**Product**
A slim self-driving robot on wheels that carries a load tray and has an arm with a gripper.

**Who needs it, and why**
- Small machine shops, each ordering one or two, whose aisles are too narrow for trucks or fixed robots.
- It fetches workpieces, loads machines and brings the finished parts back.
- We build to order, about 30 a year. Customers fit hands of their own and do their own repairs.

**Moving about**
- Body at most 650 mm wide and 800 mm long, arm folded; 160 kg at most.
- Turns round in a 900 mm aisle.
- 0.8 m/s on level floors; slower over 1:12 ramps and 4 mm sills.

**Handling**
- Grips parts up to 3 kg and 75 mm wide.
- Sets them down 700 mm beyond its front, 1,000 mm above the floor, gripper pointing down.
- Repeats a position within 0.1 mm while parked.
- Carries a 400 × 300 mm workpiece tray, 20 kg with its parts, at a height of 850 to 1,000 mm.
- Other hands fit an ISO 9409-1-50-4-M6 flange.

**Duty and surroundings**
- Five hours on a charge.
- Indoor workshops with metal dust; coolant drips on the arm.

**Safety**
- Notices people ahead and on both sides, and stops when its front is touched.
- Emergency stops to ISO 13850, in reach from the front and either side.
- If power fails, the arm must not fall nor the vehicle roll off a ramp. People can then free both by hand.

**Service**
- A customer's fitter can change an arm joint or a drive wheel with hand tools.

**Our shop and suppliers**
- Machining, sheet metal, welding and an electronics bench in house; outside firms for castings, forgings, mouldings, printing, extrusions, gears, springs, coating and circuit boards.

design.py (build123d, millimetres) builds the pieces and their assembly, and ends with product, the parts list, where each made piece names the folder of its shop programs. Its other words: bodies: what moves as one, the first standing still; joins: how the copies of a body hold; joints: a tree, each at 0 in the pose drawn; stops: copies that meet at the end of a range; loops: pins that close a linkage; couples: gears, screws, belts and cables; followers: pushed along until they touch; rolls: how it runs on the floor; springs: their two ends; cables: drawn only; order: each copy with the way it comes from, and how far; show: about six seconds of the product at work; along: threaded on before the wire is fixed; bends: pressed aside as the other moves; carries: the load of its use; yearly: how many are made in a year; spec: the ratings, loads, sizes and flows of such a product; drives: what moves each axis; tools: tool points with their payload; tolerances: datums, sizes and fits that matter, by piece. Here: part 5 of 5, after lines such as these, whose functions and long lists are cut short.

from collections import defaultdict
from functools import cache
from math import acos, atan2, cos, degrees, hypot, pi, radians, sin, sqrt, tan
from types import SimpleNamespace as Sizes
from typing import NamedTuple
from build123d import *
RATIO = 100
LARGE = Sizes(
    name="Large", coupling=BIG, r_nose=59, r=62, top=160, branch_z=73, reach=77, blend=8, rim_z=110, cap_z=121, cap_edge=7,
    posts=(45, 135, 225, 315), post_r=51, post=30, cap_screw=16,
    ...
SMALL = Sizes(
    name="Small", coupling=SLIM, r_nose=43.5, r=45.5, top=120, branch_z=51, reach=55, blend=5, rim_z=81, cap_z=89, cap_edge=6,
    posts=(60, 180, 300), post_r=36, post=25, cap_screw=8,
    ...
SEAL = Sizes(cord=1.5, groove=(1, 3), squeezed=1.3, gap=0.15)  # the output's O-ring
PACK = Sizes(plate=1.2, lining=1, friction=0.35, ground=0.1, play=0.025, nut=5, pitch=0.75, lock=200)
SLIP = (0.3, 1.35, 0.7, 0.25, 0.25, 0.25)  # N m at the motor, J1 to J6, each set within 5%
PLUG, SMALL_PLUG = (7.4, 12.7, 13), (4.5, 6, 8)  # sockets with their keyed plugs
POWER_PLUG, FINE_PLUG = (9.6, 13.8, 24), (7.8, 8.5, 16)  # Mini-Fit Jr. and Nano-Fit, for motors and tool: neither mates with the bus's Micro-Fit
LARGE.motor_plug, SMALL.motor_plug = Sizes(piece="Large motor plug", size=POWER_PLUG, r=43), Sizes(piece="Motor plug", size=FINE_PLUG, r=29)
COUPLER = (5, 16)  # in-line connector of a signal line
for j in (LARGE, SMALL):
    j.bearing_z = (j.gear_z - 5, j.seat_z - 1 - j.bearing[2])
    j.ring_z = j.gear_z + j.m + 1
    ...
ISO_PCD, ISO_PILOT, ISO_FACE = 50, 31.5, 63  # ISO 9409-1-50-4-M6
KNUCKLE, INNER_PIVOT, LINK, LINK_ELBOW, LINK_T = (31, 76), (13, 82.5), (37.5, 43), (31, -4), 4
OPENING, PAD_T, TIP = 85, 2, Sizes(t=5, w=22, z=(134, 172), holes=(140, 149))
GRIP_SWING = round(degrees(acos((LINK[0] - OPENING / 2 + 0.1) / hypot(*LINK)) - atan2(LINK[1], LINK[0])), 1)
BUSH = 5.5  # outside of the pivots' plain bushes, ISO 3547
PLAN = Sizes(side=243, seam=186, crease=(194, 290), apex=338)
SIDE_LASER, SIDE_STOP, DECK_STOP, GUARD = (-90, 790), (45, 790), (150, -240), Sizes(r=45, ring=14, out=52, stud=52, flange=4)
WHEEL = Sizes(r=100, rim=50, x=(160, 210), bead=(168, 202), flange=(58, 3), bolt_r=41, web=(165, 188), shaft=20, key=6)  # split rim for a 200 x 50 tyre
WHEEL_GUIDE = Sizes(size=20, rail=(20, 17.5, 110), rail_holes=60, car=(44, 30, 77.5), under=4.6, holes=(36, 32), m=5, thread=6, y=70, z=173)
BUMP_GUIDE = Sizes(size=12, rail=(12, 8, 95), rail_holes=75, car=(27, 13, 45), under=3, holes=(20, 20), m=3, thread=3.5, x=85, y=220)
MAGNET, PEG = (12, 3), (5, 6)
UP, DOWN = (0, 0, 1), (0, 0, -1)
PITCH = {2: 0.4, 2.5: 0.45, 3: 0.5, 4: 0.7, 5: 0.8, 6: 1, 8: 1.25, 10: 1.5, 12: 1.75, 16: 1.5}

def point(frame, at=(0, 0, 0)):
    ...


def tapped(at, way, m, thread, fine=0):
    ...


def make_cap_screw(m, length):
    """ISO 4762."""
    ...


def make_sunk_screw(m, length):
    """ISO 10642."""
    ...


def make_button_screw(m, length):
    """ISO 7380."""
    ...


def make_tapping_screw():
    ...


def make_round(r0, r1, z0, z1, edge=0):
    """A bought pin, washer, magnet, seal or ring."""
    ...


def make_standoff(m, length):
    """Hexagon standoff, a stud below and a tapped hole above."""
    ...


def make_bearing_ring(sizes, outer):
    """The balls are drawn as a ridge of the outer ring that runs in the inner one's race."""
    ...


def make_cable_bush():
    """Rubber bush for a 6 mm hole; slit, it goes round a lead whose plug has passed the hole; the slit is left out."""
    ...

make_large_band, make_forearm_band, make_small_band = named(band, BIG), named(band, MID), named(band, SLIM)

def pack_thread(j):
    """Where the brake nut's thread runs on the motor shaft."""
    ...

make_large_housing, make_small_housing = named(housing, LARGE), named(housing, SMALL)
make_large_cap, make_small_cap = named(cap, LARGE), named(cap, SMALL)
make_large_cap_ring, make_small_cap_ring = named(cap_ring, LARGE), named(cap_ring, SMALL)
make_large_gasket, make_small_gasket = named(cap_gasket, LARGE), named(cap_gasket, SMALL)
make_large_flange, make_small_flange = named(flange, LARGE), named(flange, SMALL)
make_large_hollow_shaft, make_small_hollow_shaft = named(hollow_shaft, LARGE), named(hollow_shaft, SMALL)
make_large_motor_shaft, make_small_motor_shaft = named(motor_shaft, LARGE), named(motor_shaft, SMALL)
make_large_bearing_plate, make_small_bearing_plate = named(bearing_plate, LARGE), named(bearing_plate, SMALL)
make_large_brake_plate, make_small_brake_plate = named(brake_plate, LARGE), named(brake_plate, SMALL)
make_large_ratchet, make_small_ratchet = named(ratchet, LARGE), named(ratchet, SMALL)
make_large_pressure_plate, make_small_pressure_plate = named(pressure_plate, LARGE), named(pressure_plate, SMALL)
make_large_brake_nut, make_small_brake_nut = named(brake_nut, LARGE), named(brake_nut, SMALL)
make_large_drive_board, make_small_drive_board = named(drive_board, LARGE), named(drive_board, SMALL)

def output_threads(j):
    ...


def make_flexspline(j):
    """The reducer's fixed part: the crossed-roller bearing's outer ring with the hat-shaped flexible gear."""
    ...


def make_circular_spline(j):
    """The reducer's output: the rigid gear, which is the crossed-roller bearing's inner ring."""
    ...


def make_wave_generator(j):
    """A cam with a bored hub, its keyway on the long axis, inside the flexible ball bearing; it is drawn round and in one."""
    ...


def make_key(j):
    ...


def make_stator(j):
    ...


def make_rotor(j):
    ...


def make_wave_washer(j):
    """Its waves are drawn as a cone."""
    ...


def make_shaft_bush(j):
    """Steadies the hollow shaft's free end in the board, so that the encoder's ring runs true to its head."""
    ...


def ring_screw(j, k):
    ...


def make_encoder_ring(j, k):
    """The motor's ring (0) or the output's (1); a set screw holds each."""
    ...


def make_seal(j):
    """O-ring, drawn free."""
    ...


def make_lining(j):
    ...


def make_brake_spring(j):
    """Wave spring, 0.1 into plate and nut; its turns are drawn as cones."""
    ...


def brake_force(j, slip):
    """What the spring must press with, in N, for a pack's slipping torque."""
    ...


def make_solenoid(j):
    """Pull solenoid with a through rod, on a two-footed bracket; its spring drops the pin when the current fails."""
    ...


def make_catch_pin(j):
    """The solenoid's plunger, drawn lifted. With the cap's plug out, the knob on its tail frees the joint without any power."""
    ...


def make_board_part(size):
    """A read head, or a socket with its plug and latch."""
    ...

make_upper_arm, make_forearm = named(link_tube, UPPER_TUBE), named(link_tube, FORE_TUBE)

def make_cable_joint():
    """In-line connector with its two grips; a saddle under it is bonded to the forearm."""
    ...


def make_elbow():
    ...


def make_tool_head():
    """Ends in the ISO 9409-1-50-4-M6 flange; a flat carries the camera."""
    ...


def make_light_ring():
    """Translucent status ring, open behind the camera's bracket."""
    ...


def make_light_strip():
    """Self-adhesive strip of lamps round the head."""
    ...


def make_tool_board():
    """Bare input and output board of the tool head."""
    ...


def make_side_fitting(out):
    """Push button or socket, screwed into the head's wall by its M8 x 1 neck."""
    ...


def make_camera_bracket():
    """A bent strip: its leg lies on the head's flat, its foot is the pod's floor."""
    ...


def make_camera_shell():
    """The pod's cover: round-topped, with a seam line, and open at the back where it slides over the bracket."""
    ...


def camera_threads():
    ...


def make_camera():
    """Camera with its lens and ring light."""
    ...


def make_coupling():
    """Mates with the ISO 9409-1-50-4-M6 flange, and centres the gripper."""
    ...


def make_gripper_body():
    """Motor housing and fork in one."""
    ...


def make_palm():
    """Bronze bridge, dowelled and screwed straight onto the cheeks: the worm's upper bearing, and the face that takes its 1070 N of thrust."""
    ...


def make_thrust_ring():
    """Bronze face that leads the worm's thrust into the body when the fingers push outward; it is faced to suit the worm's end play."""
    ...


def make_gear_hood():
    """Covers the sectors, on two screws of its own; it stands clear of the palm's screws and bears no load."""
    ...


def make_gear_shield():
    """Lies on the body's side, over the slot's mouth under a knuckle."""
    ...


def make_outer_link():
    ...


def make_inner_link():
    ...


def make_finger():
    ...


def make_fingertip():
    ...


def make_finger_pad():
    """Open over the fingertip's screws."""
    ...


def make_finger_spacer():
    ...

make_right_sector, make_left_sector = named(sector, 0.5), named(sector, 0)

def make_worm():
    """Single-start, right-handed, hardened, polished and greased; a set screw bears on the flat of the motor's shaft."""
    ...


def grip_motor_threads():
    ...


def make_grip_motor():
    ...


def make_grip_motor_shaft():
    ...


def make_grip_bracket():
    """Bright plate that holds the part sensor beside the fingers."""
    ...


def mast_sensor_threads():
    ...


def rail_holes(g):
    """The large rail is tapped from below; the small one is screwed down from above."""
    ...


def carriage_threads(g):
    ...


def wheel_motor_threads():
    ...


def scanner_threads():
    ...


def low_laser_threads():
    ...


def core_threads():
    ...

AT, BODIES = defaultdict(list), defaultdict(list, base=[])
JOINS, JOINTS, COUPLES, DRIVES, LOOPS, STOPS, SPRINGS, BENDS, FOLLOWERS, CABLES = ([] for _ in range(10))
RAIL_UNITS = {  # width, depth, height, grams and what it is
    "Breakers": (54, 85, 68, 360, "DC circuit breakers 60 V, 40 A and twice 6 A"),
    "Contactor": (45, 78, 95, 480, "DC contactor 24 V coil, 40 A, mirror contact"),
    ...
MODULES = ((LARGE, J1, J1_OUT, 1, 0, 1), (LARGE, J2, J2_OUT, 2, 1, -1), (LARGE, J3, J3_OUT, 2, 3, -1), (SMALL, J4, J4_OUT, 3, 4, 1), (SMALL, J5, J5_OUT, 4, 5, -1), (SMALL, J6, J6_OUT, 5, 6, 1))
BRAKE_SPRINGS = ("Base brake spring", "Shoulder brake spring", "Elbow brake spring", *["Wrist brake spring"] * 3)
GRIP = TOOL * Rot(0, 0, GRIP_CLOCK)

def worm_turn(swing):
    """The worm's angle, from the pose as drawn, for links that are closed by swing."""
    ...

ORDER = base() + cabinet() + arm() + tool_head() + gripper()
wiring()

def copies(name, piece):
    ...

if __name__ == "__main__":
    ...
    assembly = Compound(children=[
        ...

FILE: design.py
        *copies("Line coupler", make_round(1.55, COUPLER[0] / 2, 0, COUPLER[1], 0.3)),  # Line coupler
        *copies("Large gasket", make_large_gasket()),  # Large gasket
        *copies("Button screw M3x16", make_button_screw(3, 16)),  # Button screw M3x16
        *copies("Sunk screw M4x12", make_sunk_screw(4, 12)),  # Sunk screw M4x12
        *copies("Large band", make_large_band()),  # Large band
        AT["Upper arm"][0] * make_upper_arm(),  # Upper arm-1
        AT["Elbow"][0] * make_elbow(),  # Elbow-1
        AT["Elbow band"][0] * make_large_band(),  # Elbow band-1
        AT["Forearm"][0] * make_forearm(),  # Forearm-1
        AT["Forearm band"][0] * make_forearm_band(),  # Forearm band-1
        AT["Cable joint"][0] * make_cable_joint(),  # Cable joint-1
        *copies("Cable bush", make_cable_bush()),  # Cable bush
        *copies("Small housing", make_small_housing()),  # Small housing
        *copies("Small stator", make_stator(SMALL)),  # Small stator
        *copies("Small flexspline", make_flexspline(SMALL)),  # Small flexspline
        *copies("Small circular spline", make_circular_spline(SMALL)),  # Small circular spline
        *copies("Small wave generator", make_wave_generator(SMALL)),  # Small wave generator
        *copies("Small motor shaft", make_small_motor_shaft()),  # Small motor shaft
        *copies("Small rotor", make_rotor(SMALL)),  # Small rotor
        *copies("Small bearing plate", make_small_bearing_plate()),  # Small bearing plate
        *copies("Small flange", make_small_flange()),  # Small flange
        *copies("Small hollow shaft", make_small_hollow_shaft()),  # Small hollow shaft
        *copies("Small bearing inner", make_bearing_ring(SMALL.bearing, False)),  # Small bearing inner
        *copies("Small bearing outer", make_bearing_ring(SMALL.bearing, True)),  # Small bearing outer
        *copies("Small seal", make_seal(SMALL)),  # Small seal
        *copies("Small key", make_key(SMALL)),  # Small key
        *copies("Small pressure plate", make_small_pressure_plate()),  # Small pressure plate
        *copies("Small lining", make_lining(SMALL)),  # Small lining
        *copies("Small brake nut", make_small_brake_nut()),  # Small brake nut
        *copies("Small ratchet", make_small_ratchet()),  # Small ratchet
        *copies("Small motor encoder ring", make_encoder_ring(SMALL, 0)),  # Small motor encoder ring
        *copies("Small output encoder ring", make_encoder_ring(SMALL, 1)),  # Small output encoder ring
        *copies("Small wave washer", make_wave_washer(SMALL)),  # Small wave washer
        *copies("Small shaft bush", make_shaft_bush(SMALL)),  # Small shaft bush
        *copies("Small solenoid", make_solenoid(SMALL)),  # Small solenoid
        *copies("Small catch pin", make_catch_pin(SMALL)),  # Small catch pin
        *copies("Small drive board", make_small_drive_board()),  # Small drive board
        *copies("Wrist brake spring", make_brake_spring(SMALL)),  # Wrist brake spring
        *copies("Cap screw M3x30", make_cap_screw(3, 30)),  # Cap screw M3x30
        *copies("Small brake plate", make_small_brake_plate()),  # Small brake plate
        *copies("Standoff M3x25", make_standoff(3, 25)),  # Standoff M3x25
        *copies("Small cap", make_small_cap()),  # Small cap
        *copies("Small cap ring", make_small_cap_ring()),  # Small cap ring
        *copies("Small gasket", make_small_gasket()),  # Small gasket
        *copies("Small band", make_small_band()),  # Small band
        *copies("Sunk screw M3x10", make_sunk_screw(3, 10)),  # Sunk screw M3x10
        AT["Tool head"][0] * make_tool_head(),  # Tool head-1
        AT["Light strip"][0] * make_light_strip(),  # Light strip-1
        AT["Light ring"][0] * make_light_ring(),  # Light ring-1
        AT["Head button"][0] * make_side_fitting(1.5),  # Head button-1
        AT["Head socket"][0] * make_side_fitting(4),  # Head socket-1
        AT["Tool board"][0] * make_tool_board(),  # Tool board-1
        AT["Tool plug"][0] * make_board_part(FINE_PLUG),  # Tool plug-1
        AT["Light plug"][0] * make_board_part(SMALL_PLUG),  # Light plug-1
        *copies("Standoff M3x6", make_standoff(3, 6)),  # Standoff M3x6
        *copies("Cap screw M3x6", make_cap_screw(3, 6)),  # Cap screw M3x6
        AT["Head band"][0] * make_small_band(),  # Head band-1
        AT["Camera bracket"][0] * make_camera_bracket(),  # Camera bracket-1
        *copies("Button screw M4x10", make_button_screw(4, 10)),  # Button screw M4x10
        AT["Camera"][0] * make_camera(),  # Camera-1
        AT["Camera shell"][0] * make_camera_shell(),  # Camera shell-1
        *copies("Tapping screw", make_tapping_screw()),  # Tapping screw
        AT["Coupling"][0] * make_coupling(),  # Coupling-1
        *copies("Cap screw M6x14", make_cap_screw(6, 14)),  # Cap screw M6x14
        AT["Gripper body"][0] * make_gripper_body(),  # Gripper body-1
        AT["Worm"][0] * make_worm(),  # Worm-1
        AT["Gripper motor"][0] * make_grip_motor(),  # Gripper motor-1
        AT["Gripper motor shaft"][0] * make_grip_motor_shaft(),  # Gripper motor shaft-1
        *copies("Sunk screw M3x8", make_sunk_screw(3, 8)),  # Sunk screw M3x8
        AT["Palm"][0] * make_palm(),  # Palm-1
        AT["Thrust ring"][0] * make_thrust_ring(),  # Thrust ring-1
        AT["Gear hood"][0] * make_gear_hood(),  # Gear hood-1
        *copies("Gear shield", make_gear_shield()),  # Gear shield
        *copies("Cap screw M2.5x10", make_cap_screw(2.5, 10)),  # Cap screw M2.5x10
        *copies("Dowel 2x8", make_round(0, 1, 0, 8, 0.2)),  # Dowel 2x8
        *copies("Button screw M2.5x8", make_button_screw(2.5, 8)),  # Button screw M2.5x8
        *copies("Link bush", make_round(2.015, BUSH / 2, 0, LINK_T, 0.2)),  # Link bush
        *copies("Finger bush", make_round(2.015, BUSH / 2, 0, 2 * LINK_T, 0.2)),  # Finger bush
        AT["Right sector"][0] * make_right_sector(),  # Right sector-1
        *copies("Outer link", make_outer_link()),  # Outer link
        *copies("Inner link", make_inner_link()),  # Inner link
        *copies("Dowel 3x16", make_round(0, 1.5, 0, 16, 0.3)),  # Dowel 3x16
        *copies("Dowel 4x16", make_round(0, 2, 0, 16, 0.3)),  # Dowel 4x16
        *copies("Dowel 4x26", make_round(0, 2, 0, 26, 0.3)),  # Dowel 4x26
        *copies("Dowel 4x35", make_round(0, 2, 0, 35, 0.3)),  # Dowel 4x35
        *copies("Dowel 4x10", make_round(0, 2, 0, 10, 0.3)),  # Dowel 4x10
        *copies("Finger spacer", make_finger_spacer()),  # Finger spacer
        *copies("Fingertip", make_fingertip()),  # Fingertip
        *copies("Finger pad", make_finger_pad()),  # Finger pad
        *copies("Finger", make_finger()),  # Finger
        AT["Left sector"][0] * make_left_sector(),  # Left sector-1
        *copies("Cap screw M4x16", make_cap_screw(4, 16)),  # Cap screw M4x16
        AT["Gripper bracket"][0] * make_grip_bracket(),  # Gripper bracket-1
        *copies("Cap screw M3x14", make_cap_screw(3, 14)),  # Cap screw M3x14
    ])

BROWN, SILVER, WHITE, GREY, BLACK = "#74665c paint", "#bdb9b0 paint", "#f3f0e9 paint", "#bdb5aa paint", "#1c1c1c paint"
AL, AL_SHEET, CAST, NYLON = "aluminium 6061-T6", "aluminium 5052-H32", "aluminium A356", "PA12"


def made(material, finish, *names, folder=None, **words):
    return {n: {"folder": folder or n.lower().replace(" ", "_"), "material": material, "finish": finish, **words} for n in names}


def bought(name, what, grams=None, finish="steel", holes=(), **words):
    threads = [{"male": False, "d": h.tap, "pitch": h.pitch, "from": list(h.at), "to": list(Vector(h.at) + Vector(h.way) * h.thread)} for h in holes]
    words["threads"] = threads + words.get("threads", [])
    return {name: {"bought": what, "finish": finish, **({"grams": grams} if grams else {}), **{k: v for k, v in words.items() if v}}}


def thread(male, d, z0, z1, pitch=None):
    return {"male": male, "d": d, "pitch": pitch or PITCH[d], "from": [0, 0, z0], "to": [0, 0, z1]}


def standard_parts():
    pieces = {}
    for name in AT:
        kind, _, size = name.rpartition(" ")
        if kind == "Dowel" and size.startswith("4"):
            pieces |= bought(name, f"hardened dowel pin {size} to ISO 8734", material="bearing steel 100Cr6")
        elif standard := {"Cap screw": "ISO4762", "Sunk screw": "ISO10642", "Button screw": "ISO7380", "Dowel": "ISO2338", "Nut": "ISO4032", "Washer": "ISO7089", "Stud": "STUD"}.get(kind):
            pieces[name] = {"bought": f"{standard} {size}"}
        elif kind == "Standoff":
            m, length = map(int, size[1:].split("x"))
            look, metal = ("aluminium", AL) if m == 3 else ("brass", "brass C360")  # light ones in the arm
            pieces |= bought(name, f"hexagon standoff {size}, male and female", None, look, material=metal, threads=[thread(True, m, 0, -8), thread(False, m, length, length - min(9, length - 1))])
    return pieces


def module_pieces(j):
    n, g = j.name, j.grams
    gear, bearing = f"strain wave reducer {j.gear}, {RATIO}:1, with crossed-roller output bearing and keyed {j.bearing[0]} mm bore", "ball bearing {}x{}x{} 2RS".format(*j.bearing)
    motor = f"frameless brushless servo motor 48 V {j.watts} W, {j.amps} A continuous"
    solenoid = f"pull solenoid 48 V 3 W with return spring, hand-release rod and flyback diode, {j.solenoid[1]} mm"
    d, wide = 2 * j.ratchet[0], 2 * j.lining_r
    springs = {name: bought(name, f"wave spring for a {d} mm shaft, free height {j.spring[0]}, {brake_force(j, slip)} N at {j.spring[1]}", j.spring[1], material="stainless spring steel 301", flexible=True)[name]
               for name, slip, (size, *_) in zip(BRAKE_SPRINGS, SLIP, MODULES) if size is j}
    return {
        **made(CAST, BROWN, f"{n} housing"), **made(NYLON, BROWN, f"{n} cap"), **made(NYLON, "#efebe4 paint", f"{n} cap ring"),
        **made(AL, "aluminium", f"{n} flange", f"{n} bearing plate"), **made("steel C45", "blackened steel", f"{n} ratchet"),
        **made("steel C45", "blackened steel", f"{n} motor shaft", threads=[thread(True, d, *pack_thread(j), PACK.pitch)]),
        **made(AL, "aluminium", f"{n} brake nut", threads=[thread(False, d, j.nut_z, j.nut_z + PACK.nut, PACK.pitch)]),
        **made("stainless steel 304", "stainless steel", f"{n} hollow shaft", f"{n} brake plate", f"{n} pressure plate"), **made("FR4", "green", f"{n} drive board"),
        **bought(f"{n} flexspline", gear, g["fixed"]), **bought(f"{n} circular spline", gear, g["out"], holes=output_threads(j)),
        **bought(f"{n} wave generator", gear, g["cam"]), **bought(f"{n} key", f"parallel key {j.key.w}x{j.key.w}x{j.key.length} to DIN 6885", None, material="steel C45"),
        **bought(f"{n} stator", motor, g["stator"], "copper"), **bought(f"{n} rotor", motor, g["rotor"]),
        **bought(f"{n} bearing inner", bearing, 0.4 * g["bearing"]), **bought(f"{n} bearing outer", bearing, 0.6 * g["bearing"]),
        f"{n} seal": {"bought": f"ORING {2 * (j.gear_r - SEAL.cord):g}x{SEAL.cord}"},
        **springs, **bought(f"{n} lining", f"organic friction washer {d}x{wide}x{PACK.lining}, friction {PACK.friction}", None, "#6b5a45 plastic", material="phenolic laminate"),
        **bought(f"{n} wave washer", f"wave washer for a {j.bearing[1]} mm bearing, free height 2.5, 40 N", None, material="spring steel", flexible=True),
        **bought(f"{n} shaft bush", f"plain polymer bush {2 * j.tube[0]}x{2 * j.tube[0] + 2}x5", None, "#555555 plastic", material="PA6"),
        **made("foam", "#efebe4 rubber", f"{n} gasket"),
        **bought(f"{n} solenoid", solenoid, g["solenoid"], "zinc steel"), **bought(f"{n} catch pin", solenoid, g["pin"]),
        **bought(f"{n} motor encoder ring", f"incremental magnetic encoder ring {2 * j.disc_r} mm on a steel hub", j.disc_r, "blackened steel", ring_screw(j, 0)),
        **bought(f"{n} output encoder ring", f"absolute magnetic encoder ring {2 * j.disc_r} mm on a steel hub", j.disc_r, "blackened steel", ring_screw(j, 1))}


CASTER_NAME, WHEEL_MOTOR = "swivel caster 75 mm with 18 mm trail, 80 kg", "geared motor 24 V 200 W, 30:1, with encoder and power-off brake"
WHEEL_GUIDE_NAME, BUMP_GUIDE_NAME = (f"linear ball guide size {g.size}, rail {g.rail[2]} long, with its carriage" for g in (WHEEL_GUIDE, BUMP_GUIDE))
BATTERY_NAME = "LiFePO4 battery 25.6 V 72 Ah with protection, on and off input, thermistor, 60 A fuse and isolating plug"
GRIP_MOTOR_NAME = "brushless outrunner geared motor 24 V 40 W, 14:1, with RS-485 driver that draws 1.8 A at most"
STOP_NAME = "emergency stop button 22 mm, two opening contacts, 24 V 3 A"
POWER_NAME, RELEASE_NAME = "rotary on and off switch 22 mm, 24 V 3 A", "push button 22 mm, spring return, closing contact, 24 V 3 A"
SWITCH_NAME = "plunger limit switch 24 V 3 A, 5 mm stroke, closed over its last 1.3 mm"
PIECES = {
    **standard_parts(), **module_pieces(LARGE), **module_pieces(SMALL),
    **made(CAST, "#cbc6bc paint", "Foot"), **made(CAST, BROWN, "Upper arm", "Forearm"), **made(CAST, SILVER, "Elbow"),
    **made(NYLON, BROWN, "Large band", "Forearm band", "Small band", flexible=True),
    **made(NYLON, SILVER, "Elbow band", folder="large_band", flexible=True), **made(NYLON, "#dcd8d2 paint", "Head band", folder="small_band", flexible=True),
    **made(AL, "#dcd8d2 paint", "Tool head"), **made("resin", "white plastic", "Light ring"), **made("FR4", "green", "Tool board"),
    **made(AL_SHEET, "#d8d0c4 paint", "Camera bracket"), **made(NYLON, "#d8d0c4 paint", "Camera shell"),
    **made(AL, BLACK, "Coupling", "Gripper body", "Outer link", "Inner link", "Finger", "Finger spacer"), **made(AL, "aluminium", "Fingertip"),
    **made("phosphor bronze", "bronze", "Palm", "Right sector", "Left sector"), **made("steel C45", "steel", "Worm"), **made("steel C45", "blackened steel", "Stop pin"),
    **made(NYLON, "#dcd8d2 paint", "Gear hood"), **made(NYLON, BLACK, "Gear shield"),
    **bought("Link bush", f"PTFE-lined plain bush 4x{BUSH}x{LINK_T} to ISO 3547", 0.3), **bought("Finger bush", f"PTFE-lined plain bush 4x{BUSH}x{2 * LINK_T} to ISO 3547", 0.6),
    **made("rubber NBR", "black rubber", "Finger pad"), **made(AL_SHEET, "#f0e9dc paint", "Gripper bracket"),
    **made(AL_SHEET, "aluminium", "Cabinet floor", "Left wall", "Right wall", "Top plate", "Mast backing"),
    **made("aluminium 6063-T6", "aluminium", "Front post", "Nose post", "Rear post", "Frame rail"),
    **made("steel DC01", WHITE, "Shell", "Left panel", "Right panel"), **made(NYLON, WHITE, "Laser guard", "Stop ring", "Front skin", "Bumper", "Rear cover", "Battery cover", "Light disc"),
    **made(NYLON, GREY, "Left skin", "Right skin", "Left hatch", "Right hatch"), **made(AL_SHEET, WHITE, "Deck"),
    **made(AL, "aluminium", "Arm plate", "Wheel carrier", "Wheel hub"), **made(AL_SHEET, "aluminium", "Wheel rim"),
    **made(AL_SHEET, "#cfc9bd paint", "Tray", "Mast plate"), **made(AL, "#cfc9bd paint", "Mast"), **made(AL, "#9a9184 paint", "Tray block"),
    **made(AL_SHEET, BLACK, "Slot floor", "Slot roof", "Baffle"), **made("mild steel S235", "zinc steel", "Front floor", "Rear floor", "Skin rail", "Skin bracket", "Spring seat"), **made("spring steel", "steel", "Wheel spring"),
    **made("phosphor bronze", "bronze", "Thrust ring"),
    "Magnet": {"bought": "MAGNET {}x{}".format(*MAGNET)}, "Clinch nut": {"bought": "CLINCH M4"}, "Gland": {"bought": "GLAND M16", "finish": "black plastic"},
    **bought("Locking screw", "set screw M3x4 with brass tip", 0.2, "blackened steel", threads=[thread(True, 3, 0, -4)]),
    "Set screw": {"bought": "ISO4026 M3x4"}, "Tapping screw": {"bought": "TAPPING 2.9x13"},
    "Cap screw M10x25": {"bought": "ISO4762 M10x25", "finish": "zinc steel"}, **bought("Wide washer", "wide washer 8.4 x 24 x 2 to ISO 7093", 6),
    **bought("Motor read head", "incremental encoder read head 3.3 V 20 mA", 1, "black plastic"), **bought("Output read head", "multi-turn absolute encoder read head, counts turns without power, 3.3 V 30 mA", 1, "black plastic"),
    **bought("Line coupler", "miniature shielded in-line connector pair, 5 mm, 4 pins, 60 V 1 A", 1.5),
    **{n: bought(n, "keyed 6-pin socket and plug, 3 mm pitch, 8.5 A a pin", 2, "#e8e4d8 plastic")[n] for n in ("Bus plug", "Branch plug")},
    **{n: bought(n, "keyed 6-pin socket and plug, 2.5 mm pitch, 6.5 A a pin", 1.5, "#e8e4d8 plastic")[n] for n in ("Motor plug", "Tool plug")},
    **bought("Large motor plug", "keyed 6-pin socket and plug, 4.2 mm pitch, 9 A a pin", 5, "#e8e4d8 plastic"),
    **{n: bought(n, "keyed 2-pin socket and plug, 2 mm pitch, 2 A", 0.5, "#e8e4d8 plastic")[n] for n in ("Brake plug", "Light plug")},
    **bought("Light strip", "flexible LED strip 3 mm, 24 V 1 W", 2, "white plastic"),
    **bought("Head button", "push button 8 mm, 24 V 0.1 A", 3, "black plastic", threads=[thread(True, 8, 1, -9, 1)]),
    **bought("Head socket", "M8 panel socket, 8 pins, 24 V 2 A", 5, threads=[thread(True, 8, 1, -9, 1)]),
    **bought("Camera", "5 megapixel Ethernet camera with ring light, powered over its line, 48 V 3 W", 120, "black plastic", camera_threads()),
    **bought("Gripper motor", GRIP_MOTOR_NAME, 190, "black plastic", grip_motor_threads()), **bought("Gripper motor shaft", GRIP_MOTOR_NAME, 5),
    **bought("Small sensor", "photoelectric sensor 24 V 20 mA", 15, "black plastic"), **bought("Mast sensor", "laser distance sensor 24 V 1 W", 60, "black plastic", mast_sensor_threads()),
    **bought("Cable joint", "M12 in-line connector pair, 5 pins, 24 V 4 A", 35, "#cdbfa8 paint"),
    **bought("Wheel gearmotor", WHEEL_MOTOR, 3600, "#30343a paint", wheel_motor_threads()),
    **bought("Wheel gearmotor shaft", WHEEL_MOTOR, 280, holes=[tapped((0, 0, WHEEL.web[1] - 0.5), DOWN, 8, 18)]),
    **bought("Tyre", "foam-filled rubber tyre 200 x 50, for a 100 mm split rim", 750, "#55585c rubber", material="rubber NR"),
    **bought("Wheel guide rail", WHEEL_GUIDE_NAME, 240, holes=rail_holes(WHEEL_GUIDE)), **bought("Wheel carriage", WHEEL_GUIDE_NAME, 300, holes=carriage_threads(WHEEL_GUIDE)),
    **bought("Bumper guide rail", BUMP_GUIDE_NAME, 60), **bought("Bumper carriage", BUMP_GUIDE_NAME, 54, holes=carriage_threads(BUMP_GUIDE)),
    **bought("Caster plate", CASTER_NAME, 150, "zinc steel"), **bought("Caster fork", CASTER_NAME, 170, "zinc steel"), **bought("Caster wheel", CASTER_NAME, 110, "#3a3a3a plastic"),
    **bought("Battery", BATTERY_NAME, 19000, "#2b2d30 plastic"), **bought("Battery plug", BATTERY_NAME, 60, "red plastic"),
    **bought("Charge contacts", "charging contact plate, two poles, 30 V 30 A", 220, "black plastic"),
    **bought("Base controller", "navigation controller 24 V 40 W with gyro, radio, charging relay, brake-release input and two 20 A wheel amplifiers on a feed of their own", 4200, "#6f7780 paint", core_threads()),
    **bought("Safety laser", "safety laser scanner 24 V 8 W, 270 degrees, two safe outputs", 1200, "black plastic", scanner_threads()),
    **bought("Low laser", "laser scanner 24 V 4 W", 250, "black plastic", low_laser_threads()), **bought("Side laser", "side laser scanner 24 V 4 W, two switching outputs", 250, "black plastic"),
    **bought("Bump switch", SWITCH_NAME, 9, "black plastic"), **bought("Bump plunger", SWITCH_NAME, 1, "red plastic"),
    **bought("Sonar", "ultrasonic sensor 24 V 20 mA", 12, "black plastic"),
    **bought("Buffer", "rubber buffer 15 x 20, 40 Shore A, 17 N/mm, with M5 stud", 8, "black rubber", material="rubber NR", threads=[thread(True, 5, 0, -12)]),
    **bought("Disc light", "LED ring 24 V 3 W, 205 mm", 70, "black plastic"),
    **bought("Arm controller", "arm controller, 22 to 60 V DC in for drives and computer apart, 48 V 16 A out, with 54 V brake chopper and its 3.9 ohm 100 W resistor, safety board, powered camera port, fan and 16 inputs and outputs", 12000, "#8b9096 paint"),
    **bought("DIN rail", "top-hat rail 35 x 7.5", 160, "zinc steel"), **{n: bought(n, u[4], u[3], "#c9ccce plastic")[n] for n, u in RAIL_UNITS.items()},
    **bought("Stop switch", STOP_NAME, 45, "#e3b21c plastic", threads=[thread(True, 22, 0, -13, 1)]), **bought("Stop button", STOP_NAME, 15, "#c8283a plastic"),
    **bought("Power switch", POWER_NAME, 35, threads=[thread(True, 22, 0, -13, 1)]), **bought("Power knob", POWER_NAME, 8, "black plastic"),
    **bought("Release switch", RELEASE_NAME, 35, threads=[thread(True, 22, 0, -13, 1)]), **bought("Release button", RELEASE_NAME, 5, "#2a5fb0 plastic"),
    **bought("Stop nut", "panel nut M22 x 1", 4, "black plastic", threads=[thread(False, 22, 0, 5, 1)]),
    **bought("Fan", "fan 120 mm 24 V 3 W, 140 m3/h free", 160, "black plastic"), **bought("Fan filter", "fan filter 120 mm, coarse fleece in a rigid frame 5 mm thick", 30, "black plastic"), **bought("Panel meter", "battery meter 24 V 0.5 W, snap-in", 70, "black plastic", material="ABS"),
    **bought("Rocker switch", "rocker switch 24 V 6 A, snap-in", 6, "black plastic", material="PA6"),
    **bought("Release plug", "hollow rubber plug for a 20 mm hole in a 2.5 mm wall", 2.5, "black rubber", material="rubber EPDM"),
    **bought("Grommet", "rubber grommet 32 mm", 5, "black rubber", material="rubber EPDM"), **bought("Cable bush", "rubber grommet 6 mm", 0.2, "black rubber", material="rubber EPDM")}

OVER_TRAY, ON_TRAY, AT_MACHINE, IN_MACHINE = ({f"J{k}": angle for k, angle in enumerate(angles, 1)} for angles in (
    (11, -32, 62, -52, -10, -43), (11, -23, 80, -79, -10, -43), (76, 28, 53, -193, 62, -90), (90, 30, 48, -191, 48, -90)))

# Every screw and set screw in the joints, the gripper, the wheels and their carriers goes in with medium threadlocker.
# The robot drives with its arm over the deck; the arm reaches out only while the base is parked on a level floor, after a straight run, its casters trailing.
# On its own the base turns round and never backs up, since its rear has only sonar; it stops at least 22 short of what stands ahead, to have room to turn.
# At full reach with 3 kg J2 bears 131 N m; the far casters then have 40 N m to spare, aside and ahead, and 22 if they are swung inboard.
# The controller holds that moment, with all that speed adds to it, under 150 N m, and J1 under 25 N m: with the arm's side force that is 32 on the braked tyres, which hold 35 at friction 0.5.
# J2 takes 12.7 A for 131 N m and 15.3 A for its peak (0.127 N m an ampere, gear 80%), so it holds any pose on its motor. Its 67 N m is the reducer's mean while it turns.
# Driven back through the gear, the brakes slip at 38 N m (J1), 170 (J2), 88 (J3) and 32 (wrist): J2 to J6 over the most that weight asks, 131, 57 and 13, all under the reducers' momentary 284 and 108.
# Each ring nut is set with a torque gauge on the motor shaft before its screw is locked, and again at the yearly service.
# To free a joint without power, bear the link, pull the plug out of the joint's cap and lift the catch pin by its knob; to push the base, hold the blue button on the deck.
# The part sensor's cable hangs free in a loop of 790 between ends 230 apart; while it is fitted, the controller lets J4 and J6 together wind it one turn at most.
# The joints' ranges are the arm's own; where they would reach the cabinet, the mast or the arm itself, the controller stops them.
product = {
    "name": "Slim mobile manipulator", "yearly": 30, "pieces": {name: PIECES[name] for name in AT}, "bodies": dict(BODIES), "joins": JOINS, "joints": JOINTS, "couples": COUPLES,
    "loops": LOOPS, "stops": STOPS, "springs": SPRINGS, "bends": BENDS, "followers": FOLLOWERS, "drives": DRIVES, "order": ORDER,
    "tools": [{"on": "Gripper body-1", "at": list(point(GRIP, (0, 0, sum(TIP.z) / 2 + 10))), "payload_kg": 3}],  # between the pads: the arm's 4 kg, less the gripper
    "rolls": {"along": [0, -1, 0], "wheels": [["left wheel", "Tyre-1"], ["right wheel", "Tyre-2"], *[[f"caster wheel {k}", f"Caster wheel-{k}"] for k in range(1, 5)]]},
    "carries": [{"on": ["Tray-1"], "newtons": 200}],
    # The palm is screwed onto the bare body, centred by a stepped mandrel in the motor's pilot bore; both dowel holes are drilled and reamed through the two, which then stay a pair.
    "tolerances": {"together": [["Palm", "Gripper body"]]},

    # Rails, all extra-low voltage and without earth:
    #   25.6 V, 60 A fused, from the battery through its isolating plug to the base controller's computer and to the 76 A terminals, all in 16 mm2; the deck's power switch works the battery's on and off input.
    #   From the terminals through a 1 A fuse each to the battery meters.
    #   From the terminals through the 40 A breaker and both contactors to the arm's drives and the wheel amplifiers, which never run together; through 6 A breakers to the arm's computer and the converter.
    #   30 V, 30 A, from the charging contacts through the base controller's relay to the battery.
    #   48 V, 16 A, from the arm controller through the foot's gland and each hollow shaft to the six drive boards and the tool board: 2.5 mm2 to J3, then 1.5 mm2. A CAN pair runs with it, ended at the tool board.
    #     The controller slows a move so that all joints together take under 700 W. A board's amps flow in its motor; from the bus it takes only its power, at most 11 A in the large and 4 A in the small.
    #     What the joints feed back as they lower or brake goes into the controller's brake resistor, which its chopper switches in at 54 V.
    #   24 V, 5 A regulated, from the converter to the safety controller, network switch, side lasers and release battery, and through a 1 A fuse each to the fans: both blow in through their filters, which are vacuumed through the panels' slots, and the air leaves by the floor's openings.
    #   24 V, 2 A fused, from the release battery through the deck's button, while it is held, to the base controller's brake-release input: it lifts both wheel brakes after a stop and with the main battery flat.
    #   24 V, 2 A, from the tool board to the gripper's motor, the light ring and the head's button.
    # Drivers and inputs:
    #   each joint's stator, solenoid and two read heads: its own drive board (13 A and 16 A peak in the large, 4 A and 8 A in the small), by its motor and brake leads;
    #   the gripper's motor: its own driver, over RS-485 from the tool board; camera (Ethernet, 48 V 0.06 A), part sensor and the mast's two sensors (24 V): the arm controller, each by its signal line;
    #   each wheel's motor, brake and encoder: the base controller's 20 A amplifiers, by one cable; the lasers' scans, sonar and disc lights: the base controller, the side lasers through the network switch;
    #   the three stop buttons, the outputs of the safety laser and side lasers, both bump switches and the start and reset rockers: the safety controller.
    #   At a stop it has both controllers brake on a ramp, and drops both contactors 1 s later: the catch pins and wheel brakes close at rest, and the computers stay on.
    # Each cable is drawn as one sheath with its cores inside; the buttons' two channels are not drawn apart
    "cables": CABLES,
    "show": [
        {"move": {"roll": 400, "worm": worm_turn(0)}, "seconds": 1},
        {"move": OVER_TRAY, "seconds": 1}, {"move": ON_TRAY, "seconds": 0.6},
        {"move": {"worm": worm_turn(GRIP_SWING - 8)}, "seconds": 0.6},
        {"move": OVER_TRAY, "seconds": 0.6}, {"move": AT_MACHINE, "seconds": 1.5}, {"move": IN_MACHINE, "seconds": 0.6},
        {"move": {"worm": worm_turn(0)}, "seconds": 0.6}],
    "spec": {
        "size": [2 * (PLAN.side + GUARD.out), 699, None], "volts": 25.6, "watts": 350, "run_hours": 5,
        "grams": 128000,  # estimate: base 62 kg, arm 22.6, its controller 12, gripper 1, cabinet and tray 30
        "mates": [["Tool head-1", f"PCD {ISO_PCD}"]]}}
